**Background**

Survey offices, quarries and farms map sites of a few square kilometres from the air. Multicopters land too often for this, and ordinary model-type aeroplanes need a strip to land on. These customers want a fixed-wing survey drone that takes off and lands vertically, bought ready to fly from our catalogue. We expect to sell 300 a year.

**Goals**

- Take off and land on a small clear patch, without runway, launcher or net.
- Fly survey lines for at least 40 minutes at 15 m/s or more, with the rated payload.
- Carry a mapping camera of up to 0.8 kg that looks straight down.
- Travel in an estate car: no piece longer than 1.7 m once packed. Packing and rigging take no tools.
- Let the crew change the battery without tools, and read out the pictures with the camera in place.

**Constraints**

- Take-off mass: 7 kg at most, with payload.
- Loads: 4 g in gusts and turns, 3 g at touchdown.
- Environment: dry days from 0 to 35 °C, on grass, gravel and dust.
- Camera: body 66 x 90 x 46 mm, lens 58 mm across and 32 mm long, 1/4-20 tripod thread in its side, USB-C data.
- The survey antenna has an SMA thread.
- One action must block all motors on the ground, and a radio command must stop them in the air.
- Making cost: about €3,000 without the camera. Tooling has to pay back at 300 a year.
- Our workshop machines metal and plastics, prints, cuts sheet and assembles. Job shops nearby cast, mould, form, press, weld, sinter, laminate and coat, and electronics and drive parts come from distributors.

## Design

**What 40 minutes and 7 kg rule out**

I aim at 5.5 kg, or about 5.9 kg (58 N) with the heaviest camera. A hover at 5.5 kg takes an estimated 43 A at 22.2 V, about 950 W. A pure multicopter at the 7 kg limit, on rotors of the same size, would need 950 x (7/5.5)^1.5 = 1,360 W. Forty minutes of that is 910 Wh, or some 6 kg of battery if 80% of it is used. So a wing must carry the flight, and the hover is kept to a minute or two.

A six-cell pack of 11 Ah holds 244 Wh and weighs 1.29 kg. With a lift-to-drag ratio of 10, cruise at 18 m/s takes 5.8 N x 18 = 104 W, or 208 W from the battery at half efficiency. Electronics and camera add about 10 W. Using 80% of the pack and 32 Wh for hovering leaves 163 Wh, which is 45 minutes.

**Three rotors, two of them useful all the way**

Four lift rotors and a pusher would be simple to control, but four motors ride along idle. Against three motors that is two more sets of motor, propeller and controller, up to 0.3 kg each. A tail-sitter has no idle motor, but stands tall in the wind when it lands.

I choose two tilting rotors ahead of the wing and one fixed rotor on the tail boom. Only the rear one stops in cruise. The axes are 749 mm apart, and with the centre of gravity at y 80 the rear rotor carries (80 + 139)/749 = 29%. At 36 N each, the front pair would reach its limit at 72/0.71 = 101 N. The battery's plug, rated at 90 A, sets a lower one: about 54 N x (90/43)^(2/3) = 88 N, or 1.5 times the heaviest weight. Tilting the front pair 15° in opposite directions gives 2 x 19 N x sin 15° x 0.348 m = 3.4 N·m of yaw. The price is that the loss of any motor in the hover loses the aircraft. It could hit someone, so before release the autopilot must be shown, on a tethered aircraft, to stop the other two rotors at once, and the distance that people keep has to be worked out from hover height and wind; the clear patch may grow by it.

**A tilt head without a gearbox of our own**

The thrust line crosses the tilt axis, so steady thrust asks for no torque. Motor and propeller weigh 0.25 kg, about 80 mm from the axis: 0.2 N·m, or 0.8 N·m at 4 g. I estimate 0.7 N·m at most in normal flight. A standard-size servo rated at 2.5 N·m, with a 2.9 N·m peak, covers both. It lies in a milled 6061 fork. Its horn drives one cheek of a bent 5052 cradle, and the other cheek runs on a 4 x 8 x 3 bearing. Both heads are identical but for the propellers, which serves the cost aim.

The fork is bonded on a 20 x 18 carbon tube. Full thrust, 197 mm ahead of the first seat in the wing, gives 7.1 N·m and 26 MPa in that tube. The tube is bonded into a nylon saddle on the sleeves of both wing spars, so the thrust does not depend on the nacelle's shell.

**A wing that comes apart**

A one-piece wing would have to stay under 1.7 m, and induced drag would rise by a factor of (2.0/1.7)² = 1.38. I take a 2.0 m span and split it at the pod. Each half slides onto two carbon tubes, 16 x 14 and 14 x 12, and two thumb screws hold it. A connector in the ribs mates on the way.

At 4 g one wing lifts 58 x 4/2 = 116 N. Less the weight of the wing itself and its nacelle, I count 90 N at x 500. At the joint, x 133, that is 33 N·m. If the front tube took all of it, it would see 200 MPa, and at the pod's side plate, x 60, 40 N·m and 240 MPa. Carbon tube with its fibres mostly lengthwise bears 500 MPa or more; the order must ask for that.

Hollow laminated wings would be stiffer but need hours of lay-up each, which the €3,000 does not allow. The wings are solid bead foam at 30 g/l. A separate lower skin carries the other half of every tube seat, so no mould needs a long loose core.

**Boom, tail and the rear rotor's gap**

The tail boom is a 25 x 23 carbon tube, bonded in a nylon socket between two plywood frames 117 mm apart. The rear rotor's 38 N at y 610 gives 11 N·m at the second frame and 25 MPa in the tube. If a third of the 3 g landing load, about 60 N, comes on the rear foot, that becomes 40 MPa. The 457 mm propeller turns between the wing's trailing edge, 80 mm ahead of its tip circle, and the tail panels, 43 mm behind. A V-tail needs two panels and two servos, where a cross tail needs a third surface. Each panel plugs in on two rods and is held by one screw.

**Pod: plywood carries, foam covers**

Battery, camera, legs and boom hang on laser-cut plywood frames. The foam halves are glued round them. The battery sits in the nose, where it balances the tail, and tilts out through a hatch held by magnets. The camera hangs on four rubber dampers behind a clear pane, with a USB-C socket just aft of it.

The front legs spread the feet 334 mm and are printed in ASA, which stands sunlight. A third foot stands under the rear motor on a 7 mm rod of 7075.

**What 300 a year pays for**

Fifteen foam shapes get moulds, because they make up nearly all the outside. The 27 nylon shapes are sintered in PA12, which needs no moulds. Tubes, servos, motors and connectors are bought. Of our own pieces, only the motor and servo mounts, boom collars, camera bracket, rear strut with its socket, pushrods and static ports are metal.

**Current, heat and leads**

Each motor controller is limited to 40 A, and the wing connectors bear 60 A. No fuse lies in the feed of a lift motor, since a blown one would drop the aircraft. The front controllers lie in the nacelles. The rear one hangs under the boom in its rotor's wash, where I estimate that it warms by 25 to 45 K. Inside the pod it would get little air in the hover.

Two 7.4 V regulators feed the servos, one on each side plate and each behind its own fuse. The servos' peaks add up to 2 x 3 + 4 x 1 = 10 A, all that one regulator gives. They also back up the autopilot, whose 5 V loads add 1.3 x 5/7.4 = 0.9 A if the power board's converter fails. The two together carry that; the peak is too much only if one of them has failed as well. Motor leads hang in a loop beside each head, tied at both ends, so that only the loop bends. An arming switch on the roof blocks the motor signals.

**Putting it together and getting back in**

The plywood frame is glued first, then the foam halves close round it. Sleeves are bonded on one master pair of spars, so that any wing fits any pod. Camera, autopilot and boom follow, then the tail and the finished wings. For service the nose comes off with two screws, and after two more the battery tray slides out forward with the power board. Its leads have loops for this.

**Check against the brief**

- Vertical take-off and landing: thrust reserve 1.5 by estimate; to be tested. How small the clear patch can be is open until the distance for people is set.
- 40 minutes at 15 m/s: 45 minutes at 18 m/s by calculation, with a warm battery; at 0 °C it gives less and may have to be warmed first; to be tested.
- 0.8 kg camera, its size and thread: the bay and bracket take them; the mount at 4 g is to be tested.
- 7 kg: met by estimate, about 5.9 kg; to be weighed.
- 1.7 m packed: met, 1.53 m with the tail on.
- Packing, rigging and battery change without tools: met, by thumb screws, magnets and straps. The tail stays on; its panels need a hex key.
- Pictures read out in place: met.
- SMA antenna: met, by a jack in the roof's pedestal.
- 4 g: the spars have margin, 240 MPa against 500; the foam and bonds are to be tested.
- 3 g touchdown: about 13 MPa in the front leg and 40 MPa in the tail boom; to be tested.
- 0 to 35 °C, grass, gravel and dust: the rear controller may reach 80 °C, which must be set against its maker's limit, and the cooling inlets are open to dust and need filters, which the model lacks; to be tested.
- Motor stop: provided by switch and radio; to be tested.
- €3,000: not costed. Sintering, bought tubes, solid foam and identical heads serve it. Whether the fifteen moulds pay back at 300 a year isn't shown either; both need quotes before release.

The tilt has no brake, so a servo without power lets its rotor swing. In the hover that can drive the aircraft into people, and with a single 7.4 V regulator one failure would free both rotors, so a second one backs up the first. Each has an overvoltage cut-off and a diode at its output, so that a failed one cannot take the other's supply down. A shorted servo still can, since all share one rail; each servo's branch needs its own fuse, which isn't drawn yet. The tilt servos report no angle, so the autopilot must also be shown, on the tether, to stop all rotors when lean or heading runs away; the distance for people has to include that run.

Weak spots I accept: pod and nacelles have open air inlets, so this is no aircraft for rain. At full power a nacelle twists by an estimated 1.7°, which the autopilot must trim out.

design.py (build123d, millimetres) builds the pieces and their assembly, and ends with product, the parts list, where each made piece names the folder of its shop programs. Its other words: bodies: what moves as one, the first standing still; joins: how the copies of a body hold; joints: a tree, each at 0 in the pose drawn; loops: pins that close a linkage; cables: drawn only; order: each copy with the way it comes from, and how far; show: about six seconds of the product at work; yearly: how many are made in a year; spec: the ratings, loads, sizes and flows of such a product; drives: what moves each axis; tools: tool points with their payload; balances: it walks, flies, swims or balances. Part 1 of 4:

FILE: design.py
"""Tilt-rotor tricopter survey drone. x runs along the span to the left wing, y aft from the wing's root leading edge, z up."""
import math
from functools import cache

from build123d import *


def sin(degrees):
    return math.sin(math.radians(degrees))


def cos(degrees):
    return math.cos(math.radians(degrees))


# ---------------------------------------------------------------- sizes
WALL = 1.1  # sintered nylon shells
DRAFT = 1.5  # moulded foam
GLUE, BOND = 0.1, 0.3  # on the diameter of a bonded tube: in a machined bore; in a sintered or laser-cut one
PLY, FRAME_PLY, TAB, TAB_PLAY = 3, 4, 20, 0.2  # plywood frame
M2_CLEAR, M3_CLOSE, M3_CLEAR, M4_CLEAR = 2.4, 3.2, 3.4, 4.5
M3_INSERT, M4_INSERT = (4, 4), (5, 6)  # heat-set inserts: hole, length

# Wing. A row is: x, leading edge, trailing edge, thickness, camber.
WING_Z, INCIDENCE, BLUNT_EDGE = 256, 3.2, 3
WING = Pos(0, 0, WING_Z) * Rot(-INCIDENCE, 0, 0)
STUB_X, RIB_W = 120, 13
JOINT_X, ROOT_X = STUB_X + RIB_W, STUB_X + 2 * RIB_W
ROOT = (0, 302, 36, 12)
TAPER_END = (880, 21, 276, 30, 10)
TIP_ROWS = [(912, 22.5, 275, 29.6, 9.9), (937, 26.5, 274, 28.5, 9.5), (956, 34, 273.5, 26.5, 8.8), (970, 45, 273, 23.5, 7.8), (981, 61, 271.5, 20, 6.6),
            (989, 82, 269, 16.4, 5.3), (994.5, 106, 265, 12.6, 4), (998, 134, 258, 8.8, 2.6), (1000, 166, 246, 5, 1.2)]
SPAR_Z = 8.5  # the spars, the cable ways and the lower skin's joint lie in this plane
SPARS = [(70, SPAR_Z, 16, 900), (185, SPAR_Z, 14, 800)]  # y, z, diameter, length; each slides in sleeves 2 larger
SPAR_PLAY, SLEEVE_PLAY = 0.3, 0.2  # at each end; on the diameter. All sleeves are bonded while they sit on one master pair of spars
BUFFER_T = 6  # both spars end on foam, which gives way: the rear one on the wing's, the front one on a disc between it and the outer spar
SEAT_OVERRUN = 2  # a seat in the foam runs on past its bonded tube, for the scatter of the shrinkage
SLEEVE_ENDS, OUTER_SPAR_END = (526, 400), 800  # the outer spar is bonded into the front sleeve's end, to a depth gauge
SPAR_WEB, WING_RIB_WALL = 12, 2  # the root ribs' webs above and below each spar; the wing rib's rim
LOOM_Y, DUCT, LEAD_DUCT_D = 130, (24, 13), 8  # cable ways to the nacelle and on to the aileron's servo
SKIN_FRONT, SKIN_STEPS, SKIN_PLAY = 50, [(812, 92), (528, 150), (420, 222)], 0.2  # the lower skin that closes the solid wing round its spars: x and y of each step
LOCKS = [(49, -9.3, 30), (221, -3.2, 20)]  # wing thumb screws: y, seat, length
TONGUE_W, TONGUE_T, TONGUE_Z = 14, 6, 6
WING_PLUG, TAIL_PLUG, PLUG_NOSE = (34, 12, RIB_W), (12, 6, 10), 5  # connectors in the ribs: width, height, length
AILERON_X, AILERON_Y, AILERON_HORN_X = (290, 828), 241, 566

# Control surfaces and their linkage
HINGE_GAP, END_GAP, HINGE_LAND, HINGE_BEVEL = 1, 1.5, 3, 30
TAPE_W, TAPE_T, TAPE_SINK = 19, 0.3, 0.25
CRANK, HORN_T, HORN_SEAT, HORN_BASE = 20, 2, 11, (14, 10, 25)  # base: width, from, to
TORQUE_D, TORQUE_AT, TORQUE_SHORT, HORN_HUB_D = 5, (14.5, -10.5), 7, 8.3  # a carbon tube in each surface, through the horn's hub: y and z from the hinge; short of each end
ROD_D, ROD_BEND, ROD_LEG, ROD_PLAY = 2, 3, 6, 0.2
KEEPER_D, KEEPER_L, KEEPER_GRIP = 6, 1.3, 0.05
MINI_T, MINI_L, MINI_H, MINI_LUGS, MINI_AXIS, MINI_NECK = 12, 23, 26, 32, 5.5, 3  # 12 mm wing servo
AILERON_SERVO = (AILERON_Y - LOOM_Y - MINI_AXIS, 7)  # ahead of and below the hinge
THROW = 20

# Tail. Rows as for the wing, along each panel.
TAIL = Pos(45, 882, 245) * Rot(0, -41, 0) * Rot(0, 0, 5)
TAIL_RIB = (-8, 10)
TAIL_ROWS = [(TAIL_RIB[1], 0, 237, 20, 0), (50, 6.5, 237, 19.3, 0), (92, 15, 237, 18.5, 0), (140, 27, 237, 17.3, 0), (187, 42, 237, 16, 0), (228, 57.5, 237, 14.8, 0), (264, 75, 237, 13.5, 0),
             (296, 93.5, 237, 12, 0), (323, 113, 237, 10.5, 0), (341, 130, 236.5, 9, 0), (354, 146, 234.5, 7.5, 0), (363, 163, 230, 5.8, 0), (368, 178, 223, 4.2, 0), (370, 190, 215, 3, 0)]
TAIL_RODS, TAIL_ROD_D = [(68, -40, 170), (140, -32, 260)], 6  # y, from, to; each is bonded in a groove, under a strip of foam
TAIL_LOCK_Y, TAIL_PORT_Y, TAIL_RIB_WALL, TAIL_SEAM = 86, 164, 1.6, (0.8, 0.5)  # seam: width, depth
TAIL_TONGUE, TAIL_LEAD = (10, 8), (112, 3)  # width and height; y and z
RUDDER_X, RUDDER_Y, RUDDER_HORN_X, RUDDER_POSE = (TAIL_RIB[1] + END_GAP, 220), 163, 76, 5
RUDDER_SERVO = (53, 9.5)
HUB_SCREWS_Y, HUB_SCREW_Z, HUB_SCREW_L, HUB_COLLAR = (885, 925), 242, 45, (29, 12)
HUB_WEBS, HUB_WEB_T, PLUG_WEB = [(947.5, 226, 16), (1020, 231, 9)], 1.5, 7.4  # webs under the rods' sockets: y, z and diameter of the hole

# Tail boom and rear drive
BOOM_D, BOOM_Z, BOOM_END, SOCKET_D = 25, 217, 933, 28.5
BOOM_KEY, SOCKET_PEGS, SOCKET_PEG_D = (4, 6), [(16, 16), (-16, -16)], 4  # they clock the boom in its socket, and the socket on its frame
REAR_Y, REAR_POSE = 610, 102
CLAMP_W, CLAMP_EAR, CLAMP_SCREWS = 45, 9, (18, 6)
CLAMP_GAP, DOG_D, DOG_L = 0.2, 4, 3.5  # the halves shut before they can crush the boom; the strut socket's dog point enters it
SADDLE_L, SADDLE_H, SADDLE_TOP, SADDLE_FLOOR = 28, 20, 30, 5
CAP_L, CAP_H, CAP_FOOT, CAP_FLOOR = 20, 22, 17, 5
MOTOR_HOLES, MOTOR_BASE_D, MOTOR_RELIEF = 25, 40, 10  # motor base: four M3 on a 25 circle, and room for the circlip
MOTOR_BASE_H, BELL_RIM = 9, 10  # the leads leave the base under the bell's rim
REAR_MOTOR_D, REAR_MOTOR_H, REAR_HUB_H, PROP_SCREWS = 48, 33, 7, 12  # propeller face: two M3, 12 apart, on a 4 pilot
STRUT_D, STRUT_SOCKET_D, STRUT_SOCKET_L, STRUT_TAPER, STRUT_GRIP, STRUT_STUD = 7, 16, 30, (11, 12), 20, 9
STRUT_FLATS = (14, 8)  # across, long: a spanner tightens the socket to 2.5 N m, with threadlocker
FOOT_D, FOOT_H, FOOT_FLOOR = 26, 26, 6
LEAD_HOLE_Y, LEAD_HOLE = 453, (28, 12)  # the rear controller's leads leave the boom here
REAR_ESC_Y, REAR_ESC_LEAN, REAR_BED_DEPTH, REAR_BED_FOOT = 519, 35, 16, 8  # the controller hangs under the boom in its rotor's wash, turned toward its leads
PHASE_LEAD_D, TIE_W, TIE_T = 7.5, 3.6, 1.1  # three 14 AWG cores in a braided sleeve; cable ties

# Nacelles and tilt heads
HEAD_X, HEAD_Y, HEAD_Z, FRONT_POSES = 348, -139, 240, (153, 129)
NACELLE_Y, WRAP_END, NACELLE_FRONT, NACELLE_PORTS = -28, 15, 7, (14, -14)  # ports: spacing, y
NACELLE_BAY, LUG_W, LUG_WALL, RING_WALL, BOOM_PLAY = 38, 14, 2.5, 2, 0.3
ARM_END, ARM_SLOT_Y = 171, 112
RINGS_Y, SADDLE_SPINE = [(58, 82), (153, ARM_END + RING_WALL)], 5  # the saddle's seats for the boom; the spine between them begins so far above its axis
SADDLE_GUSSET = (16, 10)  # where the spine meets the rear seat: long, deep
SADDLE_WINDOWS = [(4, (98, 122), -15), (4, (127, 143), -15), (7, (46, 56), 8), (7, (85, 98), 8)]  # in its spine and the controller's bed: half width, y, depth below the boom's axis
ARM_LOCK_Y, ARM_LOCK_SEAT, ARM_LOCK_BOSS, ARM_LOCK_HOLE = 164, 15.7, 9, 3.2  # the screw that clocks each boom while its bond cures
GLUE_PORTS_Y, GLUE_PORT_D, GLUE_GROOVE = (70, 157), 2.5, (4, 0.4)  # epoxy is injected from below into a groove round each seat: width, depth
PATCH_W, PATCH_Y, PATCH_T = 30, (17, 99), 1.5
ARM_D, COLLAR_D, COLLAR_L, SPIGOT_D, SPIGOT_L, SPIGOT_PLAY, COLLAR_HOLES = 20, 38, 9, 23, 6, 0.2, 31
SERVO_W, SERVO_H, SERVO_Y, SERVO_SCREWS = 34, 20, (-10, 30), (24, 5)  # standard-size tilt servo
HORN_D, HORN_HOLES, HORN_RELIEF = 20, 14, 5  # servo horn: four M3 on a 14 circle
FORK_W, FORK_H, FORK_BACK, FORK_R, FORK_SHORT, FORK_END, FORK_NECK, FORK_GRIP, FORK_LEAD_D = 44, 24, 35, 4.5, 14, 60, 25, 19, 10
FORK_SEAT_W, FORK_LEAD_IN, FORK_PIN_Y, FORK_PIN_D = 15, 1, 51, 3  # the servo's back lies on the seat; a dowel clocks the fork on the boom
CRADLE_IN, CRADLE_T, CRADLE_H, CHEEK_R, DECK_R = 45, 2.5, 38, 11, 17
TIE_TAB, TIE_WAIST, TIE_TAB_Y = (13, 35), (8, 5), 29  # the motor's lead is tied to a tab of the cradle: width and reach; its waist's width, length and place
PIVOT_BEARING, PIVOT_FLANGE, SHIM_T = (4, 8, 3), (9.2, 0.6), 0.6  # MF84ZZ, between two washers that are captive on its screw
FRONT_MOTOR_D, FRONT_MOTOR_H, FRONT_SEAT, FRONT_HUB_H, PROP_WASHER_T, PROP_BORE = 46, 53, 73, 12, 2, 6
ESC_SIZE, ESC_Y, ESC_Z, ESC_BED_W, ESC_BED_T, ESC_TIES_Y, ESC_BAY = (28, 58, 10), 72, 216, 22, 2, (50, 94), (33, 42, 135)  # bay: width, from, to
# Blades. A row is: radius, chord, thickness, offset toward the leading edge.
FRONT_BLADE = [(7, 16, 7, 0), (20, 17.5, 6.5, 0), (38, 22, 5.5, 0), (58, 26, 4.6, 0), (80, 27.5, 4, 0), (102, 27, 3.4, 0), (124, 24.5, 2.9, 0), (145, 21.5, 2.4, 0), (163, 18, 1.9, 0), (177.8, 13, 1.4, 0)]
REAR_BLADE = [(9, 15, 5, 0), (24, 20, 4.6, -1), (42, 32, 4.2, -4), (62, 42, 4, -6), (86, 43, 3.6, -5), (114, 38, 3.2, -4), (144, 32, 2.7, -2), (174, 26, 2.2, -1), (204, 20, 1.7, 0), (228.6, 12, 1.2, 0)]
FRONT_PITCH, REAR_PITCH, STEEPEST = 203, 155, 26


def foil(u, thick, camber):
    """Upper and lower height of the four-digit wing section at the fraction u of its chord."""
    half = 5 * thick * (0.2969 * u ** 0.5 - 0.126 * u - 0.3516 * u ** 2 + 0.2843 * u ** 3 - 0.1036 * u ** 4) + BLUNT_EDGE / 2 * u
    middle = camber * (1 - ((u - 0.4) / (0.4 if u < 0.4 else 0.6)) ** 2)
    return middle + half, middle - half


def plain(y, top, keel, half, roundness=0):
    """A hull row without a wing fairing."""
    return y, top, keel, half, half, top - 0.18 * (top - keel), top - 0.3 * (top - keel), roundness


def winged(y, top, keel, half, reach):
    """A hull row whose fairing runs out into the wing's root section."""
    return y, top, keel, half, reach, *(WING_Z - y * sin(INCIDENCE) + z for z in foil(y / ROOT[1], *ROOT[2:])), 0


# Hulls. A row is: y, top, keel, half width, reach of the fairing, its upper and lower height, roundness.
RIM_Y, POD_END = (-112, -100), 432
POD_ROWS = [plain(-205, 264, 122, 75), plain(-170, 268, 120, 77), plain(-135, 271, 118.5, 78.5), plain(-102, 273, 118, 79), (-70, 275, 118, 79, 80, 249, 231, 0),
            (-42, 277, 118, 78.5, 86, 254, 238, 0), (-18, 278.5, 118.5, 78, 101, 258, 244, 0), (0, 279.5, 119, 77.5, 124, 263, 247, 0),
            winged(18, 280.5, 119.5, 77, 146), winged(42, 281.5, 120, 76.5, 158), winged(75, 282, 121, 76, 160), winged(120, 281, 123, 75, 160), winged(165, 279, 126, 73.5, 160),
            winged(210, 275, 132, 70.5, 160), winged(250, 270, 143, 64, 158), winged(282, 265, 156, 56.5, 147), (302, 261, 164, 52, 122, 241.5, 236, 0),
            (315, 258.5, 169, 48.5, 95, 241, 233, 0), (330, 255.5, 174, 45, 72, 240, 229, 0), (352, 251, 181, 41, 54, 238, 224, 0.1), (380, 245, 188, 34, 39, 234, 220, 0.35),
            (408, 240, 194, 26, 27, 230, 218, 0.7), plain(POD_END, 235.5, 198.5, 18.5, 1), plain(452, 231, 203, 12, 1)]
PITOT_Z, CONE_Y, CONE_D, PITOT_D, PITOT_Y = 198, (-318, -340), (41, 10), 4, (-370, -290)  # under the cap
CAP_D, CAP_END, CAP_EYE_Y = (46, 16), -385, -377.5
CONE_SPIGOT = (20, 12)
HOSE_D, NIPPLE_D, NIPPLE_BORE, NIPPLE_L = 3, 2.5, 1.5, 6  # silicone hose of 2 bore, pushed over nipples
STATIC_Y, STATIC_Z, STATIC_X, STATIC_MITRE = -264, 205, (31, 57.7), 19  # a flush port in each flank; its inner end stands free under the hatch
TEE_Z, TEE_BODY = 178, 6  # the static hoses' tee is stuck to the nose's front wall once its hoses are on
NOSE_ROWS = [plain(*row) for row in [(CONE_Y[0], 221, 175, 23, 1), (-309, 227, 167, 33, 0.85), (-294, 234, 158, 44, 0.7), (-274, 242, 149, 54, 0.55), (-250, 250, 141, 62, 0.42),
                                     (-225, 257, 134, 68, 0.3), (-198, 263, 127, 73, 0.2), (-170, 267.5, 122.5, 76, 0.11), (-140, 270.5, 119.5, 78, 0.04), (RIM_Y[0], 272.4, 118.1, 78.9, 0)]]
NOSE_ROOM = [plain(*row) for row in [(-272, 258, 158, 36, 0.4), (-261, 258, 154, 44, 0.38), (-248, 258, 150, 49, 0.34), (-232, 258, 145.5, 52.5, 0.28), (-214, 258, 140.5, 54.5, 0.21),
                                     (-195, 258, 136.5, 57, 0.16), (-175, 258.5, 133, 61.5, 0.12), (-154, 260, 131, 65, 0.08), (-132, 261, 129.5, 67.5, 0.04), (-108, 262.5, 128, 69, 0)]]
NACELLE_ROWS = [plain(*row) for row in [(NACELLE_Y, 260, 220, 20, 1), (-15, 264, 217, 22, 1), (0, 266.5, 214, 24, 0.9), (18, 267.5, 211, 26, 0.75), (45, 266, 207.5, 27, 0.55),
                                        (80, 263, 206, 27, 0.45), (115, 260, 208, 26.5, 0.45), (150, 258, 214, 25, 0.55), (185, 256, 222, 21, 0.6), (212, 254, 233, 13, 0.7)]]
HUB_ROWS = [(820, 232.5, 201.5, 15.5, 15.5, 227, 222, 1), (833, 235.5, 199, 19, 19, 229, 223, 0.9), (848, 238.5, 197.5, 22, 23, 233, 226, 0.65), (864, 241.5, 196.5, 24, 31, 238, 231, 0.3),
            (882, 244, 196, 25, 42, 243, 235, 0.08), (905, 245, 196, 25, 50, 244.5, 233, 0), (950, 244.5, 197, 24.5, 52, 244, 229, 0), (985, 242.5, 199, 23.5, 50, 242, 228, 0),
            (1020, 239.5, 203, 22, 46, 239, 227, 0), (1055, 236, 208.5, 19, 41, 235.5, 226, 0), (1085, 232.5, 215, 16, 36, 232, 225, 0), (1116, 229, 223, 12, 31, 228.5, 225, 0)]

# Nose hatch and rim
HATCH_SEAT, HATCH_CORNER = [(-148, 290), (-154, 220), (-286, 225.5), (-320, 243)], 28  # y, z
HATCH_MAGNETS, MAGNET = [(0, -279), (63, -200), (-63, -200)], (6, 3)
WINDOW = [(46, -191), (44, -222), (36, -243), (20, -259), (0, -265)]
WINDOW_Z, WINDOW_SLOPE, WINDOW_T, WINDOW_LAP = 255, 12.5, 1.5, 3
RIM_OPENING, RIM_MIDDLE, RIM_FLANGE, RIM_SCREW, RIM_CHEEK = (116, 112, 26), 196, 1.6, (-106, 179), ((75, 79.3), -117, (167, 201))  # cheek: x, front, z
RIM_TONGUE_X, RIM_PLAY, RIM_LEAD_IN, RIM_MAGNET_Z = (64, 73), 0.3, 1.5, 262  # a pair of magnets holds the nose until its screws are in
STREAMER_W, STREAMER_L, STREAMER_T = 24, 104, 1
EYELET_BORE, EYELET_D, EYELET_RIM, EYELET_BITE = 3, 6, 9, 0.15

# Inside the pod
SIDE_X, BAY_X, TAIL_ROOM_X = 60, 46, 30
VENT_W, INLET_Y, INLET_Z, OUTLET_Y = 24, -281, (158, 167), (250, 275)  # cooling air enters at the chin and leaves under the pod's tail
POD_WALL, POD_HOLLOW = 10, (-90, 300)
LEG_FRAMES_Y, BOOM_FRAME_Y, TAIL_FRAME_Y, FRAME_TAB_Z, LOW_TAB = (33, 55), 201, 318, 210, (167, 12)  # low tab: z, height
SIDE_ROOM = [(RIM_Y[1] - 8, 152), (-72, 152), (-57, 157), (15, 157), (25, 151.4), (67, 151.4), (77, 157), (110, 157), (213, 176), (213, 264), (185, 267.5), (150, 270), (85, 274.5), (55, 274.5), (25, 266),
             (-5, 254), (RIM_Y[1] - 8, 250)]
SIDE_BEND_Y, SIDE_BEND_R, SIDE_BEND, SIDE_TAIL = 216, 30, 19, [(0, 32), (86, 12), (103, 12)]  # each side plate is bent in to the tail frame: length and half height of its tail
MIDDLE_ROOM = [(RIM_Y[1] - 8, 134), (100, 134), (207, 150), (207, 262), (RIM_Y[1] - 8, 260)]
TAIL_ROOM = [(200, 176), (330, 192), (330, 242), (200, 256)]
LEG_FRAME = [(34, 131), (50, 138), (50, 159), (SIDE_X, 159), (SIDE_X, 256)]
TRAY_Z, TRAY_FRONT, TRAY_HALF, TRAY_PLAY, TRAY_SCREW = 162, -250, 55.5, 0.4, (49.5, -120)
RAIL_FRONT, RAIL_LIP, RAIL_FLANGE, RAIL_LEDGE, RAIL_DEPTH, RAIL_WEB_Z = -97, 52, 1.8, (45, 54), 8, (158, 172)
DECK_Z, DECK_Y, DECK_TABS = 228, (-82, 22), (-67, 5)
CAMERA_Y, CAMERA_DECK_Z, CAMERA_TABS = 128, 241, (98, 160)
BATTERY_SIZE, BATTERY_Y, STRAPS_Y, STRAP_W, STRAP_T = (70, 170, 52), -162, (-202, -161), 20, 1.5
BATTERY_TILT, BATTERY_STOP = 20, (60, 10)  # the battery is tilted in and out through the hatch, over its stop
XT90_X, XT90_Y, XT90_SIZE, XT90_PITCH, XT90_GRIP = -5, -237, (21, 20, 11), 11, 0.04  # on loose leads, lying on the battery under the hatch
BOARD_SIZE, BOARD_CORNER, BOARD_Y, BOARD_HOLES, SPACER_H = (84, 76, 1.6), 3, -9, (74, 66), 6
BOARD_Z = TRAY_Z + PLY + SPACER_H
BOARD_PORTS = {"plus": (33, -16), "minus": (19, -16), "left": (24, 29), "rear": (0, 29), "right": (-24, 29), "regulator": (-36, 15), "camera": (-36, 2), "autopilot": (-36, -14), "backup": (-36, -26)}
XT60_PITCH, WIRE_HOLE = 7.2, 4.4
LOGGER, RADIO, AIRSPEED, UNITS_FRONT = ((44, 52, 12), -6), ((26, 52, 11), 35), ((20, 24, 10), -42), -80  # size, x; their sockets face the pod's mouth
REGULATOR_SIZE, SIDE_REGULATOR, BACKUP_REGULATOR = (24, 44, 10), (122, 205), (122, 192)  # on the left and the right side plate: y, z; the right one lies under the rear controller's leads
CAMERA_SIZE, CAMERA_Z, LENS = (66, 90, 46), 172, (58, 32)
BRACKET_T, TRIPOD_CLEAR, DAMPERS, DAMPER, DAMPER_STUD, TEE_NUT = 2, 6.8, (40, 106), (10, 10), 5, (4.2, 9, 0.8)  # tee nut: barrel, flange and its thickness
DATA_Y, DATA_LUG, DATA_BODY, DATA_NOSE, DATA_SCREWS = 79, (34, 22), (28, 10, 16), (13, 7, 2), 21  # the camera's data socket, behind the pane; y from the camera
USB_C = (8.34, 2.56, 6.2)  # mouth and depth of a USB Type-C receptacle
BAY_L, BAY_Z, BAY_SLOPE, BAY_LUGS, PANE_T = 136, 131, 3.5, (79, 123), 1.5

# Top cover, pedestal and legs
COVER = [(72, 43), (72, 172), (44, 192), (44, 236)]
COVER_T, COVER_SCREWS, COVER_SCREW_X = 1.6, [(78, 277), (166, 274)], 49  # screws: y, seat
HUMP_BASE, HUMP_TOP, HUMP_Z = (68, 50, 240), (54, 66, 232), (270, 302)  # width, from, to
PUCK_D, PUCK_H, PUCK_Y, PUCK_SCREWS, SWITCH_X, SWITCH_Y, SWITCH_SCREWS = 68, 12, 217, 22, -8, 91, 19
HUMP_VENT = (193, 5, 9)  # under the puck's edge: y, width, height
WELL_X, WELL_Y, WELL_Z = 57, (66, 178), 270
AUTOPILOT_SIZE, AUTOPILOT_Y, PAD_T = (44, 72, 14), 134, 3
PEDESTAL_Y, PEDESTAL_Z, PEDESTAL_D, PEDESTAL_NOSE, ANTENNA_D, ANTENNA_H = -21, (272, 294), (72, 32), (-84, 26), 29, 30
PEDESTAL_SCREW_X, PEDESTAL_SEAT = 23.5, 282.5
PEDESTAL_BASE, PEDESTAL_BASE_Z, COAX_HOLE = (58, 16), (269.5, 276.5), 11  # bonded into the roof
SMA_D = 6.35  # SMA jack, 1/4-36
LEG = [(3, 135), (63, 135), (158, 12), (171, 12), (69, 152), (3, 152)]  # x, z; its top bears on the side plate's foot
LEG_GAP, LEG_PLAY, LEG_LEAD_IN = LEG_FRAMES_Y[1] - LEG_FRAMES_Y[0] - FRAME_PLY, 0.6, 1.5  # the play allows for the face that is printed on supports; the bolts draw the frames in
LEG_W, LEG_SCREWS_X, LEG_SCREW_Z, SHOE = LEG_GAP - LEG_PLAY, (13, 35), 143.5, (167, 19, 69)  # shoe: x, width, length
LEG_Y = LEG_FRAMES_Y[1] - LEG_GAP / 2

UP = (Align.CENTER, Align.CENTER, Align.MIN)
DOWN = (Align.CENTER, Align.CENTER, Align.MAX)
CUT = Mode.SUBTRACT


# ---------------------------------------------------------------- shapes that several pieces are cut from
def block(x, y, z):
    """A box from its ranges."""
    return Solid.make_box(x[1] - x[0], y[1] - y[0], z[1] - z[0], Plane((x[0], y[0], z[0])))


def peg(diameter, start, end):
    way = Vector(end) - Vector(start)
    return Solid.make_cylinder(diameter / 2, way.length, Plane(start, z_dir=way))


def prism(points, plane, amount, radius=0, taper=0):
    """A polygon with rounded corners, extruded from a plane."""
    with BuildPart() as part:
        with BuildSketch(plane) as sketch:
            Polygon(*points, align=None)
            if radius:
                fillet(sketch.vertices(), radius)
        extrude(amount=abs(amount), dir=plane.z_dir * math.copysign(1, amount), taper=taper)
    return part.part


def corners(x, y):
    return [(x[0], y[0]), (x[1], y[0]), (x[1], y[1]), (x[0], y[1])]


def both_sides(points):
    """A half outline and its mirror image."""
    return [*points, *((-x, y) for x, y in points[::-1] if x)]


def paired(shape):
    return [shape, shape.mirror(Plane.YZ)]


def pocket(x, y, floor, mouth=-20):
    """A drafted pocket from below, with its sizes at the floor."""
    return prism(corners(x, y), Plane.XY.offset(floor), mouth - floor, 0, -DRAFT)


def foil_wire(x, lead, trail, thick, camber):
    us = [(k / 10) ** 2 for k in range(11)]
    points = [Vector(x, lead + (trail - lead) * u, foil(u, thick, camber)[side]) for side, run in ((0, us[::-1]), (1, us[1:])) for u in run]
    return Wire([Edge.make_spline(points, parameters=list(range(len(points)))), Edge.make_line(points[-1], points[0])])


def foil_prism(x, section):
    return Solid.extrude(Face(foil_wire(x[0], *section)), (x[1] - x[0], 0, 0))


def foil_room(x, section, wall=WALL + 0.1, stations=range(2, 10)):
    """A hollow, one wall inside a wing section."""
    lead, trail, thick, camber = section
    us = [(k / 10) ** 2 for k in stations]
    runs = [[Vector(x[0], lead + (trail - lead) * u, foil(u, thick, camber)[side] + way * wall) for u in us] for side, way in ((0, -1), (1, 1))]
    rim = [Edge.make_spline(runs[0]), Edge.make_line(runs[0][-1], runs[1][-1]), Edge.make_spline(runs[1][::-1]), Edge.make_line(runs[1][0], runs[0][0])]
    return Solid.extrude(Face(Wire(rim)), (x[1] - x[0], 0, 0))


def section_at(rows, x):
    """The section between two rows of a wing or tail panel."""
    a, b = next((a, b) for a, b in zip(rows, rows[1:]) if x <= b[0])
    return tuple(p + (q - p) * (x - a[0]) / (b[0] - a[0]) for p, q in zip(a[1:], b[1:]))


def heights_at(rows, x, y):
    lead, trail, thick, camber = section_at(rows, x)
    return foil((y - lead) / (trail - lead), thick, camber)


def upper_at(rows, x, y):
    return heights_at(rows, x, y)[0]


def lower_at(rows, x, y):
    return heights_at(rows, x, y)[1]


def hull_wire(y, top, keel, half, reach, upper, lower, roundness, whole):
    flare, crown, side = reach - half, top - upper, lower - keel
    bare = max(1 - flare / 75, 0)
    boxy = [(0, top), (0.35 * half, top - 0.01 * half), (0.68 * half, top - 0.1 * crown - 0.01 * half), (0.92 * half + 0.35 * flare, upper + 0.55 * bare * crown), (reach, upper), (reach, lower),
            (half + 0.15 * flare, lower - 0.15 * bare * side), (half, lower - 0.25 * side), (half, keel + 0.35 * side), (0.8 * half, keel + 0.07 * side), (0.35 * half, keel + 0.01 * half), (0, keel)]
    oval = [(0, 1), (0.116, 1), *((1.02 * sin(a), 1.02 * cos(a)) for a in range(20, 180, 20)), (0.116, -1), (0, -1)]
    poles = [(x + roundness * (u * half - x), y, z + roundness * ((top + keel + v * (top - keel)) / 2 - z)) for (x, z), (u, v) in zip(boxy, oval)]
    knots = [0] * 3 + list(range(10)) + [9] * 3
    back = Edge.make_bspline([(-x, y, z) for x, y, z in poles[::-1]], knots, 3) if whole else Edge.make_line(poles[-1], poles[0])
    return Wire([Edge.make_bspline(poles, knots, 3), back])


def hull(rows, whole=True):
    return Solid.make_loft([hull_wire(*row, whole) for row in rows])


def inside(row, wall):
    y, top, keel, half, reach, upper, lower, roundness = row
    return y, top - wall, keel + wall, half - 1.3 * wall, reach - 1.3 * wall, upper - wall, lower + 1.5 * wall * (reach > half), roundness


@cache
def pod_skin(whole=True):
    return hull(POD_ROWS, whole)


@cache
def nose_skin():
    return hull(NOSE_ROWS)


WING_TAPER = [(ROOT_X, *ROOT), TAPER_END]


@cache
def wing_skin():
    straight = [(x, *section_at(WING_TAPER, x)) for x in (ROOT_X, 255, 365, 475, 575, 665, 740, 800, 845, TAPER_END[0])]
    return Solid.make_loft([foil_wire(*row) for row in straight + TIP_ROWS])


@cache
def tail_skin():
    return Solid.make_loft([foil_wire(*row) for row in TAIL_ROWS])


class Flap:
    """A control surface with its servo. The frame lies on the hinge line at the horn, x along the hinge and y aft."""

    def __init__(self, rows, span, y, horn_x, servo, pose):
        inner, outer = (upper_at(rows, x, y) - TAPE_SINK for x in span)
        rise = (outer - inner) / (span[1] - span[0])
        self.frame = Pos(horn_x, y, inner + rise * (horn_x - span[0])) * Rot(0, -math.degrees(math.atan(rise)), 0)
        self.span, self.y, self.pose = span, y, pose
        self.ends = (span[0] - horn_x, span[1] - horn_x)
        self.slope = math.degrees(math.atan((upper_at(rows, horn_x, y + 5) - upper_at(rows, horn_x, y - 5)) / 10))
        self.swung = self.frame * Rot(pose, 0, 0)
        under_rise = (lower_at(rows, span[1], y + TORQUE_AT[0]) - lower_at(rows, span[0], y + TORQUE_AT[0])) / (span[1] - span[0])
        self.tube = Pos(0, *TORQUE_AT) * Rot(0, -math.degrees(math.atan(under_rise - rise)), 0)  # the torque tube follows the underside
        self.tube_start, self.tube_length = self.ends[0] + TORQUE_SHORT, span[1] - span[0] - 2 * TORQUE_SHORT
        self.shaft = self.frame * Pos(0, -servo[0], -servo[1])
        self.arm = self.shaft * Rot(pose, 0, 0)
        self.rod_length = math.hypot(*servo)
        self.rod = self.arm * Pos(0, 0, -CRANK) * Rot(math.degrees(math.atan2(servo[1], servo[0])) - pose, 0, 0)

    def tape_seat(self):
        return self.frame * Rot(self.slope, 0, 0) * block((self.ends[0] - 1, self.ends[1] + 1), (-TAPE_W / 2 - 0.2, TAPE_W / 2 + 0.2), (-TAPE_T / 2, 5))

    def notch(self):
        return block((self.span[0] - END_GAP, self.span[1] + END_GAP), (self.y - HINGE_GAP / 2, 400), (-40, 60))

    def room(self):
        """What the surface may fill: a land under the hinge, then a bevel that lets it swing down."""
        nose = [(HINGE_GAP / 2, 10), (HINGE_GAP / 2, -1), (HINGE_GAP / 2 + HINGE_LAND * 0.3, -HINGE_LAND), (HINGE_GAP / 2 + HINGE_LAND * 0.3 + 30 * sin(HINGE_BEVEL), -HINGE_LAND - 30 * cos(HINGE_BEVEL)), (120, -40), (120, 10)]
        return self.frame * prism(nose, Plane.YZ.offset(self.ends[0]), self.ends[1] - self.ends[0])

    def seats(self):
        """The torque tube's groove, and pockets for the horn's foot and hub, all open below."""
        width, start, end = HORN_BASE
        return [self.frame * pocket((-width / 2 - 0.5, width / 2 + 0.5), (start - 0.5, end + 0.5), -HORN_SEAT, -30),
                self.frame * channel(*TORQUE_AT, HORN_HUB_D + BOND, (-width / 2 - 0.3, width / 2 + 0.3)),
                self.frame * self.tube * channel(0, 0, TORQUE_D, (self.tube_start - SEAT_OVERRUN, self.tube_start + self.tube_length + SEAT_OVERRUN))]

    def servo_pocket(self):
        return self.shaft * pocket((-MINI_NECK - MINI_H - 0.5, 5), (-MINI_AXIS - MINI_LUGS / 2 - 0.5, MINI_LUGS / 2 - MINI_AXIS + 0.5), MINI_T / 2)


AILERON = Flap(WING_TAPER, AILERON_X, AILERON_Y, AILERON_HORN_X, AILERON_SERVO, 0)
RUDDER = Flap(TAIL_ROWS, RUDDER_X, RUDDER_Y, RUDDER_HORN_X, RUDDER_SERVO, RUDDER_POSE)
SPAR_PLACES = [(WING * Pos(0, y, z)).position for y, z, _, _ in SPARS]
LOOM = (WING * Pos(0, LOOM_Y, SPAR_Z)).position
HEAD_SECTION = section_at(WING_TAPER, HEAD_X)
FRONT_BOOM = WING.inverse() * Pos(0, 0, HEAD_Z) * Rot(-90, 0, 0)  # in the wing's frame; its z counts as the aircraft's y
SIDE_BEND_AXIS = Axis((SIDE_X - SIDE_BEND_R, SIDE_BEND_Y, 0), (0, 0, 1))
SIDE_TAIL_PLANE = Plane(Pos(SIDE_X - SIDE_BEND_R, SIDE_BEND_Y, BOOM_Z) * Rot(0, 0, SIDE_BEND) * Plane.YZ.offset(SIDE_BEND_R).location)


def side_tail_x(y, depth=0):
    """Where the side plate's tail lies at y, at a depth from its inner face."""
    start = SIDE_TAIL_PLANE.offset(depth).origin
    return start.X - (y - start.Y) * sin(SIDE_BEND) / cos(SIDE_BEND)


# ---------------------------------------------------------------- moulded foam
@cache
def pod_outside():
    return pod_skin(False) & block((-1, STUB_X), (RIM_Y[1], POD_END), (100, 300))


@cache
def pod_cores():
    """Rooms, openings and tunnels of a pod half, all open toward the seam."""
    def room(outline, x, radius):
        return prism(outline, Plane.YZ.offset(x), -x - 2, radius, -DRAFT / 2)
    body = hull([plain(y, top - POD_WALL, keel + POD_WALL, half - POD_WALL) for y, top, keel, half, *_ in POD_ROWS[3:17]])
    tail_back = TAIL_FRAME_Y + FRAME_PLY
    tail_plan = [(-2, 190), *((side_tail_x(y, PLY), y) for y in (190, TAIL_FRAME_Y - 2)), (TAIL_ROOM_X, tail_back), (-2, tail_back + 0.3)]
    frames = [(-2, LEG_FRAME[0][1] - 0.5), *((x + 0.3, z - 0.5) for x, z in LEG_FRAME[:2]), (LEG_FRAME[2][0] + 0.3, LEG_FRAME[2][1]), (-2, LEG_FRAME[2][1])]
    return [body & block((-2, STUB_X), POD_HOLLOW, (100, 300)), room(SIDE_ROOM, SIDE_X + PLY, 4), room(MIDDLE_ROOM, BAY_X, 5),
            room(TAIL_ROOM, SIDE_X + PLY, 3) & prism(tail_plan, Plane.XY.offset(150), 130), room(corners(OUTLET_Y, (130, 180)), VENT_W / 2, 3),
            room(corners((TAIL_FRAME_Y, tail_back + 3), (BOOM_Z - 14, BOOM_Z + 14)), TAIL_ROOM_X - 0.5, 1),
            prism(corners((-12, WELL_X), WELL_Y), Plane.XY.offset(250), 50, 8),
            prism(corners((-12, BAY_X + 0.5), (CAMERA_Y - BAY_L / 2, CAMERA_Y + BAY_L / 2)), Plane.XY.offset(105), 55, 6),
            prism(corners((-12, DATA_LUG[0] / 2), (CAMERA_Y, CAMERA_Y + DATA_Y + DATA_LUG[1] / 2)), Plane.XY.offset(110), 45, 3),
            prism(frames, Plane.XZ.offset(0.5 - LEG_FRAMES_Y[0]), -LEG_GAP - 2 * FRAME_PLY - 1),
            room(corners((LOOM.Y - DUCT[0] / 2 - 2, LOOM.Y + DUCT[0] / 2 + 2), (LOOM.Z - 7, LOOM.Z + 7)), STUB_X + 5, 5),
            peg(BOOM_D, (0, TAIL_FRAME_Y, BOOM_Z), (0, POD_END + 5, BOOM_Z)),
            block((-2, PEDESTAL_BASE[0] / 2), (PEDESTAL_Y - PEDESTAL_BASE[1] / 2, PEDESTAL_Y + PEDESTAL_BASE[1] / 2), (250, 295)),
            *(peg(d + 2, (0, at.Y, at.Z), (STUB_X + 5, at.Y, at.Z)) for at, (_, _, d, _) in zip(SPAR_PLACES, SPARS))]


def leg_slot():
    """The leg's way through the flank. It is open outward, and widens that way."""
    return prism(corners((LEG_Y - LEG_GAP / 2 - 0.25, LEG_Y + LEG_GAP / 2 + 0.25), (105, LEG[-1][1] + 0.2)), Plane.YZ.offset(BAY_X - 8), 52, 0, -DRAFT / 2)


@cache
def make_left_pod_half():
    outside, cores, slot = pod_outside(), pod_cores(), leg_slot()
    with BuildPart() as half:
        add(outside)
        add([*cores, slot], mode=CUT)
    return half.part


def make_right_pod_half():
    return mirror(make_left_pod_half(), Plane.YZ)


@cache
def hatch_room():
    """All that lies above the hatch's seat."""
    with BuildPart() as room:
        with BuildSketch(Plane.YZ) as side:
            Polygon(*HATCH_SEAT, (HATCH_SEAT[-1][0], HATCH_SEAT[0][1]), align=None)
            fillet(side.vertices().sort_by(Axis.Y)[:2], HATCH_CORNER)
        extrude(amount=110, both=True)
    return room.part


def seat_z(y):
    (y0, z0), (y1, z1) = HATCH_SEAT[1:3]
    return z0 + (z1 - z0) * (y - y0) / (y1 - y0)


def magnet_pockets():
    return [peg(MAGNET[0], (x, y, seat_z(y) - MAGNET[1]), (x, y, seat_z(y) + MAGNET[1])) for x, y in HATCH_MAGNETS]


def rim_cheeks():
    x, front, z = RIM_CHEEK
    back = RIM_Y[0] + RIM_FLANGE
    return paired(prism([(back, z[0]), (front, z[0] + 3), (front, z[1] - 9), (back, z[1])], Plane.YZ.offset(x[0]), x[1] - x[0]))


@cache
def nose_cores():
    return [hull(NOSE_ROOM), peg(CONE_SPIGOT[0], (0, CONE_Y[0] - 5, PITOT_Z), (0, NOSE_ROOM[1][0], PITOT_Z)), *rim_cheeks(),
            prism(corners((-VENT_W / 2, VENT_W / 2), INLET_Z), Plane.XZ.offset(-INLET_Y), INLET_Y - NOSE_ROOM[2][0], 3)]


def nose_scoop():
    """The notch that leads air to the inlet."""
    return prism(corners((-VENT_W / 2 - 3, VENT_W / 2 + 3), (INLET_Z[0] - 15, INLET_Z[1] + 1)), Plane.XZ.offset(-INLET_Y), INLET_Y - CONE_Y[0], 3)


def make_nose():
    cutters = [hatch_room(), nose_scoop(), *nose_cores(), *magnet_pockets(), *paired(peg(NIPPLE_D, (STATIC_X[0], STATIC_Y, STATIC_Z), (70, STATIC_Y, STATIC_Z)))]
    with BuildPart() as nose:
        add(nose_skin())
        add(cutters, mode=CUT)
    return nose.part


WINDOW_PLACE = Pos(0, WINDOW[0][1], WINDOW_Z) * Rot(WINDOW_SLOPE, 0, 0)


def window_outline(lap):
    with BuildSketch() as outline:
        Polygon(*both_sides([(x, (y - WINDOW[0][1]) / cos(WINDOW_SLOPE)) for x, y in WINDOW[::-1]]), align=None)
        fillet(outline.vertices(), 6)
        offset(amount=lap)
    return outline.sketch


@cache
def hatch_window_cuts():
    rebate = WINDOW_PLACE * window_outline(WINDOW_LAP + 0.5).face()
    return [Solid.extrude(rebate, (0, 0, 30)), prism(both_sides(WINDOW[::-1]), Plane.XY.offset(270), -60, 6, DRAFT)]


def hatch_keys():
    """Two keys that drop into the nose's opening."""
    return [prism(corners((x - 4, x + 4), (-200, -176)), Plane.XY.offset(230), -13, 2, 3) for x in (-51, 51)]


def make_hatch():
    keys, cutters = hatch_keys(), [*hatch_window_cuts(), *magnet_pockets()]
    with BuildPart() as hatch:
        add(nose_skin() & hatch_room())
        add(keys)
        add(cutters, mode=CUT)
    return hatch.part


def patch_prism(more):
    with BuildPart() as part:
        with BuildSketch() as outline:
            Polygon(*both_sides([(PATCH_W / 2, PATCH_Y[0]), (PATCH_W / 2, PATCH_Y[1] - 24), (PATCH_W / 4, PATCH_Y[1])]), align=None)
            fillet(outline.vertices().group_by(Axis.Y)[1], 40)
            fillet(outline.vertices().group_by(Axis.Y)[-1], 7)
            fillet(outline.vertices().group_by(Axis.Y)[0], 3)
            if more:
                offset(amount=more)
        extrude(amount=45)
    return part.part


def under_patch():
    return Pos(0, 0, 0.2 - PATCH_T) * foil_prism((-30, 30), HEAD_SECTION)


@cache
def wing_outside():
    cutters = [AILERON.notch(), AILERON.tape_seat(), Pos(HEAD_X, 0, 0) * (patch_prism(0.3) - under_patch())]
    with BuildPart() as wing:
        add(wing_skin())
        add(cutters, mode=CUT)
    return wing.part


def channel(y, z, width, x):
    """A round-topped channel along the span, open below."""
    flare = (z + 20) * sin(DRAFT)
    with BuildPart() as part:
        with BuildSketch(Plane.YZ.offset(x[0])):
            with BuildLine():
                Polyline((y - width / 2, z), (y - width / 2 - flare, -20), (y + width / 2 + flare, -20), (y + width / 2, z))
                ThreePointArc((y + width / 2, z), (y, z + width / 2), (y - width / 2, z))
            make_face()
        extrude(amount=x[1] - x[0])
    return part.part


def skin_prism(play):
    """The lower skin's plan, drafted, from its joint downward."""
    backs = [y for _, y in SKIN_STEPS]
    steps = [corner for (x, y), before in zip(SKIN_STEPS, [SKIN_FRONT, *backs]) for corner in ((x, before), (x, y))]
    with BuildPart() as part:
        with BuildSketch(Plane.XY.offset(SPAR_Z)):
            Polygon((ROOT_X - 5, SKIN_FRONT), *steps, (ROOT_X - 5, backs[-1]), align=None)
            if play:
                offset(amount=play, kind=Kind.INTERSECTION)
        extrude(amount=-30, taper=-DRAFT)
    return part.part


AILERON_SERVO_X = AILERON_HORN_X - MINI_NECK - MINI_H


@cache
def wing_seats():
    """The spars' seats and the cable ways, half in the wing and half in its lower skin."""
    def along(diameter, y, end, start=ROOT_X - 5):
        return peg(diameter, (start, y, SPAR_Z), (end, y, SPAR_Z))
    with BuildPart() as duct:
        with BuildSketch(Plane.YZ.offset(ROOT_X - 5)):
            with Locations((LOOM_Y, SPAR_Z)):
                SlotOverall(*DUCT)
        extrude(amount=HEAD_X + NACELLE_BAY / 2 - 1 - ROOT_X + 5)
    return [*(along(d + 2, y, end + room) for (y, _, d, _), end, room in zip(SPARS, SLEEVE_ENDS, (SEAT_OVERRUN, SPAR_PLAY))),
            along(SPARS[0][2], SPARS[0][0], OUTER_SPAR_END + SEAT_OVERRUN, HEAD_X), duct.part, along(LEAD_DUCT_D, LOOM_Y, AILERON_SERVO_X + 2, HEAD_X)]


def lug_rooms():
    """A window for the saddle's front lug, and a pocket for its rear one."""
    x = (HEAD_X - LUG_W / 2 - 0.5, HEAD_X + LUG_W / 2 + 0.5)
    (front, front_reach), (rear, rear_reach) = ((y, d / 2 + 1 + LUG_WALL + 0.4) for y, _, d, _ in SPARS)
    return [block(x, (front - front_reach, front + front_reach), (0, 40)), peg(2 * rear_reach, (x[0], rear, SPAR_Z), (x[1], rear, SPAR_Z))]


@cache
def wing_cores():
    """The lower skin's rebate, the seats in its floor, and pockets for the servo, the boom and its saddle, all open below."""
    return [skin_prism(SKIN_PLAY), *wing_seats(), AILERON.servo_pocket(), pocket((SKIN_STEPS[1][0] - 5, AILERON_SERVO_X + 2), (LOOM_Y - LEAD_DUCT_D / 2, LOOM_Y + LEAD_DUCT_D / 2), SPAR_Z),
            Pos(HEAD_X, 0, 0) * FRONT_BOOM * block((-ARM_D / 2 - 1, ARM_D / 2 + 1), (-ARM_D / 2 - 0.6, 20), (0, RINGS_Y[0][0])), *lug_rooms()]


@cache
def make_left_wing():
    outside, cores = wing_outside(), wing_cores()
    with BuildPart() as wing:
        add(outside)
        add(cores, mode=CUT)
    return wing.part


def make_right_wing():
    return mirror(make_left_wing(), Plane.YZ)


@cache
def lower_skin_blank():
    """The lower skin's prism, notched for the boom's saddle."""
    notch = corners((HEAD_X - NACELLE_BAY / 2, HEAD_X + NACELLE_BAY / 2), (0, SPARS[1][0] + SPARS[1][2] / 2 + LUG_WALL + 2.5))
    return skin_prism(0) - prism(notch, Plane.XY.offset(SPAR_Z + 1), -32, 0, DRAFT)


@cache
def make_left_lower_skin():
    blank, seats = wing_skin() & lower_skin_blank(), wing_seats()
    with BuildPart() as skin:
        add(blank)
        add(seats, mode=CUT)
    return skin.part


def make_right_lower_skin():
    return mirror(make_left_lower_skin(), Plane.YZ)


@cache
def nacelle_skin():
    return hull(NACELLE_ROWS)


@cache
def fairing_outside():
    wing = WING * (foil_prism((-40, 40), HEAD_SECTION) + block((-40, 40), (WRAP_END - 3, 240), (2, 60)))
    return (nacelle_skin() & block((-40, 40), (WRAP_END, 240), (190, 280))) - wing


def fairing_cores():
    """Troughs for the boom and the leads, the speed controller's open bay, and the way to the boom's lock screw."""
    def trough(width, z, y):
        return peg(width, (0, y[0], z), (0, y[1], z)) + block((-width / 2, width / 2), y, (z, 270))
    width, front, back = ESC_BAY
    return [trough(ARM_D + 6, HEAD_Z, (WRAP_END - 5, RINGS_Y[1][1] + 2)), trough(18, ESC_Z + 8, (WRAP_END - 5, front + 2)),
            prism(corners((-width / 2, width / 2), (front, back)), Plane.XY.offset(198), 70, 2), peg(ARM_LOCK_BOSS + 2, (0, ARM_LOCK_Y, 198), (0, ARM_LOCK_Y, HEAD_Z))]


@cache
def make_nacelle_fairing():
    outside, cores = fairing_outside(), fairing_cores()
    with BuildPart() as fairing:
        add(outside)
        add(cores, mode=CUT)
    return fairing.part


def control_surface(skin, flap):
    blank, cutters = skin & flap.room(), [flap.tape_seat(), *flap.seats()]
    with BuildPart() as surface:
        add(blank)
        add(cutters, mode=CUT)
    return surface.part


@cache
def make_left_aileron():
    return control_surface(wing_skin(), AILERON)


def make_right_aileron():
    return mirror(make_left_aileron(), Plane.YZ)


@cache
def tail_outside():
    return tail_skin() - (RUDDER.notch() + block((0, 20), (RUDDER_Y - HINGE_GAP / 2, 400), (-40, 60))) - RUDDER.tape_seat()


@cache
def tail_cores():
    """The servo's pocket, and grooves for its lead and the two spars, all open below."""
    root = TAIL_RIB[1] - 5
    return [RUDDER.servo_pocket(), channel(*TAIL_LEAD, 4, (root, RUDDER_HORN_X - MINI_H)), *(channel(y, 0, TAIL_ROD_D, (root, end + SEAT_OVERRUN)) for y, _, end in TAIL_RODS)]


@cache
def make_left_tail_panel():
    outside, cutters = tail_outside(), tail_cores()
    with BuildPart() as panel:
        add(outside)
        add(cutters, mode=CUT)
    return panel.part


def make_right_tail_panel():
    return mirror(make_left_tail_panel(), Plane.YZ)


@cache
def make_left_ruddervator():
    return control_surface(tail_skin(), RUDDER)


def make_right_ruddervator():
    return mirror(make_left_ruddervator(), Plane.YZ)


# ---------------------------------------------------------------- sintered nylon
def plug_room(size, y, z, x, more):
    """A connector's outline, grown by more on each side, along the span."""
    return block(x, (y - size[0] / 2 - more, y + size[0] / 2 + more), (z - size[1] / 2 - more, z + size[1] / 2 + more))

def root_rib(x, hollow, column, wall=WALL + 0.4):
    """A rib with a web toward the foam, bosses for the sleeves, the locks and the connector."""
    span = (x[0] - 1, x[1] + 1)
    bosses = [*(peg(d + 6, (span[0], y, z), (span[1], y, z)) for y, z, d, _ in SPARS), *(block(span, (y - SPAR_WEB / 2, y + SPAR_WEB / 2), (-20, 40)) for y, _, _, _ in SPARS),
              *(block(span, (y - TONGUE_W / 2 - 2, y + TONGUE_W / 2 + 2), (TONGUE_Z - 5, TONGUE_Z + 5)) + block(span, (y - column / 2, y + column / 2), (-20, 40)) for y, _, _ in LOCKS),
              plug_room(WING_PLUG, LOOM_Y, SPAR_Z, span, WALL + BOND)]
    blank, room = foil_prism(x, ROOT), foil_room(hollow, ROOT, wall) - bosses
    with BuildPart() as rib:
        add(blank)
        add(room, mode=CUT)
        with BuildSketch(Plane.YZ.offset(span[0])):
            for y, z, d, _ in SPARS:
                with Locations((y, z)):
                    Circle((d + 2 + BOND) / 2)
            with Locations((LOOM_Y, SPAR_Z)):
                Rectangle(WING_PLUG[0] + BOND, WING_PLUG[1] + BOND)
        extrude(amount=span[1] - span[0], mode=CUT)
    return rib.part


LOCK_X = JOINT_X + RIB_W / 2 - 0.5


@cache
def make_left_stub_rib():
    blank = root_rib((STUB_X, JOINT_X), (STUB_X + WALL, JOINT_X + 1), 2)
    with BuildPart() as rib:
        add(blank)
        with Locations(*((JOINT_X, y, TONGUE_Z) for y, _, _ in LOCKS)):
            Box(RIB_W - 2, TONGUE_W, TONGUE_T, align=(Align.MIN, Align.CENTER, Align.CENTER))
        chamfer(rib.edges().group_by(Axis.X)[-1], 0.8)
        with Locations(*((LOCK_X, y, TONGUE_Z) for y, _, _ in LOCKS)):
            Cylinder(M4_CLEAR / 2, TONGUE_T, mode=CUT)
    return rib.part


def make_right_stub_rib():
    return mirror(make_left_stub_rib(), Plane.YZ)


@cache
def make_left_wing_rib():
    blank = root_rib((JOINT_X, ROOT_X), (JOINT_X - 1, ROOT_X - WALL), 9, WING_RIB_WALL)
    with BuildPart() as rib:
        add(blank)
        for y, seat, length in LOCKS:
            with Locations((LOCK_X, y, seat)):
                Cylinder(4.2, 3, align=UP)
                Cylinder(M4_CLEAR / 2, 50, align=UP, mode=CUT)
            with Locations((LOCK_X, y, seat + length + 0.5 - M4_INSERT[1])):
                Cylinder(M4_INSERT[0] / 2, 20, align=UP, mode=CUT)
            with Locations((JOINT_X, y, TONGUE_Z)):
                Box(RIB_W - WALL, TONGUE_W + 0.6, TONGUE_T + 0.6, align=(Align.MIN, Align.CENTER, Align.CENTER), mode=CUT)
    return rib.part


def make_right_wing_rib():
    return mirror(make_left_wing_rib(), Plane.YZ)


TAIL_LOCK_X, TAIL_LOCK_SEAT = TAIL_RIB[0] + 8, 7


@cache
def make_left_tail_rib():
    section, span, middle = TAIL_ROWS[0][1:], (TAIL_RIB[0] - 1, TAIL_RIB[1] + 1), sum(TAIL_RIB) / 2
    bosses = [*(block(span, (y - 4.6, y + 4.6), (-20, 20)) for y, _, _ in TAIL_RODS), block(span, (TAIL_LOCK_Y - 7, TAIL_LOCK_Y + 7), (-20, 20)), plug_room(TAIL_PLUG, *TAIL_LEAD, span, WALL + BOND)]
    blank, room = foil_prism(TAIL_RIB, section), foil_room((span[0], TAIL_RIB[1] - WALL), section, TAIL_RIB_WALL) - bosses
    seam = block((middle - TAIL_SEAM[0] / 2, middle + TAIL_SEAM[0] / 2), (-5, 250), (0.5, 20)) - Pos(0, 0, -TAIL_SEAM[1]) * foil_prism(span, section)
    with BuildPart() as rib:
        add(blank)
        add([room, seam], mode=CUT)
        with BuildSketch(Plane.YZ.offset(span[0])):
            with Locations(*((y, 0) for y, _, _ in TAIL_RODS)):
                Circle((TAIL_ROD_D + BOND) / 2)
            with Locations(TAIL_LEAD):
                Rectangle(TAIL_PLUG[0] + BOND, TAIL_PLUG[1] + BOND)
        extrude(amount=span[1] - span[0], mode=CUT)
        add(plug_room(TAIL_TONGUE, TAIL_LOCK_Y, 0, (span[0], TAIL_LOCK_X + 6), 0.3), mode=CUT)
        with Locations((TAIL_LOCK_X, TAIL_LOCK_Y, TAIL_LOCK_SEAT)):
            Cylinder(3.2, 10, align=UP, mode=CUT)
            Cylinder(M3_CLEAR / 2, 5, align=DOWN, mode=CUT)
        with Locations((middle, TAIL_PORT_Y, 0)):
            Cylinder(1.5, 20, align=UP, mode=CUT)
    return rib.part


def make_right_tail_rib():
    return mirror(make_left_tail_rib(), Plane.YZ)


def make_tail_hub():
    def past_rib(x):
        return paired(TAIL * block((x, 80), (-30, 300), (-40, 40)))
    shell = hull([inside(row, WALL) for row in HUB_ROWS]) & block((-60, 60), (HUB_ROWS[1][0], HUB_ROWS[-1][0] - 6), (180, 260))
    sockets = [peg(TAIL_ROD_D + 3.4, (start - WALL, y, 0), (0, y, 0)) for y, start, _ in TAIL_RODS] + [block((TAIL_RIB[0] - 5, 0), (TAIL_LOCK_Y - 7, TAIL_LOCK_Y + 7), (-12, 12))]
    sockets.append(plug_room(TAIL_PLUG, *TAIL_LEAD, (TAIL_RIB[0] - TAIL_PLUG[2], 0), WALL + BOND))
    room = shell - past_rib(TAIL_RIB[0] - WALL - 0.2) - peg(SOCKET_D, (0, 800, BOOM_Z), (0, BOOM_END + 2, BOOM_Z))
    room = room - [peg(10, (0, y, 180), (0, y, 260)) for y in HUB_SCREWS_Y] - [s for socket in sockets for s in paired(TAIL * socket)]
    room = room - [block((-60, 60), (y - HUB_WEB_T / 2, y + HUB_WEB_T / 2), (180, 260)) - peg(d, (0, y - 5, z), (0, y + 5, z)) for y, z, d in HUB_WEBS]
    blank = hull(HUB_ROWS) + paired(TAIL * peg(TAIL_ROD_D + 3, (TAIL_RODS[1][1] - 4, TAIL_RODS[1][0], 0), (0, TAIL_RODS[1][0], 0))) - past_rib(TAIL_RIB[0])
    tongue = plug_room(TAIL_TONGUE, TAIL_LOCK_Y, 0, (TAIL_RIB[0] - 1, TAIL_LOCK_X + 5), 0)
    tongue = tongue.chamfer(1, None, tongue.edges().group_by(Axis.X)[-1]) - peg(M3_INSERT[0], (TAIL_LOCK_X, TAIL_LOCK_Y, -5), (TAIL_LOCK_X, TAIL_LOCK_Y, 5))
    holes = [*(peg(TAIL_ROD_D + 0.3, (start - 3, y, 0), (0, y, 0)) for y, start, _ in TAIL_RODS), plug_room(TAIL_PLUG, *TAIL_LEAD, (TAIL_RIB[0] - TAIL_PLUG[2] - 1, 0), BOND / 2)]
    with BuildPart() as hub:
        add(blank)
        add(room, mode=CUT)
        add(paired(TAIL * tongue))
        add([s for hole in holes for s in paired(TAIL * hole)], mode=CUT)
        add(peg(BOOM_D + 0.3, (0, 800, BOOM_Z), (0, BOOM_END, BOOM_Z)), mode=CUT)
        add(peg(BOOM_D - 4, (0, 800, BOOM_Z), (0, BOOM_END + 3, BOOM_Z)), mode=CUT)
        with Locations(*((0, y, HUB_SCREW_Z) for y in HUB_SCREWS_Y)):
            Cylinder(3.2, 10, align=UP, mode=CUT)
            Cylinder(M3_CLEAR / 2, 60, align=DOWN, mode=CUT)
        with Locations(*((0, y, HUB_SCREW_Z - HUB_SCREW_L + M3_INSERT[1]) for y in HUB_SCREWS_Y)):
            Cylinder(M3_INSERT[0] / 2, 10, align=DOWN, mode=CUT)
    return hub.part


def make_hub_collar():
    """The hub stops against it."""
    with BuildPart() as collar:
        Cylinder(HUB_COLLAR[0] / 2, HUB_COLLAR[1], align=UP)
        chamfer(collar.edges().sort_by(Axis.Z)[-1], 0.8)
        Cylinder((BOOM_D + BOND) / 2, HUB_COLLAR[1], align=UP, mode=CUT)
    return collar.part


PHASE_LEAD_Z = HEAD_Z - (COLLAR_D + PHASE_LEAD_D) / 2
COLLAR_POINTS = [(COLLAR_HOLES / 2 * cos(a), COLLAR_HOLES / 2 * sin(a)) for a in (90, 210, 330)]


def make_nacelle_nose():
    wing = WING * foil_prism((-40, 40), HEAD_SECTION)
    blank = nacelle_skin() & block((-40, 40), (NACELLE_Y, WRAP_END), (190, 280))
    room = hull([inside(row, WALL + 0.2) for row in NACELLE_ROWS]) & block((-40, 40), (NACELLE_Y + NACELLE_FRONT, WRAP_END + 1), (190, 280))
    with BuildPart() as nose:
        add(blank)
        add([room, wing], mode=CUT)
        with BuildSketch(Plane.XZ.offset(-NACELLE_Y)):
            with Locations((0, HEAD_Z)):
                Circle(SPIGOT_D / 2)
                with Locations(*COLLAR_POINTS):
                    Circle(M3_INSERT[0] / 2)
        extrude(amount=-NACELLE_FRONT - 0.5, mode=CUT)
        with BuildSketch(Plane.YZ):  # cooling air for the controller
            with Locations((-2, HEAD_Z - 14)):
                SlotOverall(24, 9)
        extrude(amount=40, both=True, mode=CUT)
        add(peg(PHASE_LEAD_D + 3, (0, NACELLE_Y - 2, PHASE_LEAD_Z), (0, WRAP_END + 5, ESC_Z + 5)), mode=CUT)  # the motor lead's way in
        with Locations((0, NACELLE_PORTS[1], HEAD_Z + ARM_D / 2)):
            with GridLocations(NACELLE_PORTS[0], 0, 2, 1):
                Cylinder(1.5, 20, align=UP, mode=CUT)
    return nose.part


def lug(spar, wall, width):
    y, z, d, _ = spar
    return peg(d + 2 + 2 * wall, (-width / 2, y, z), (width / 2, y, z))
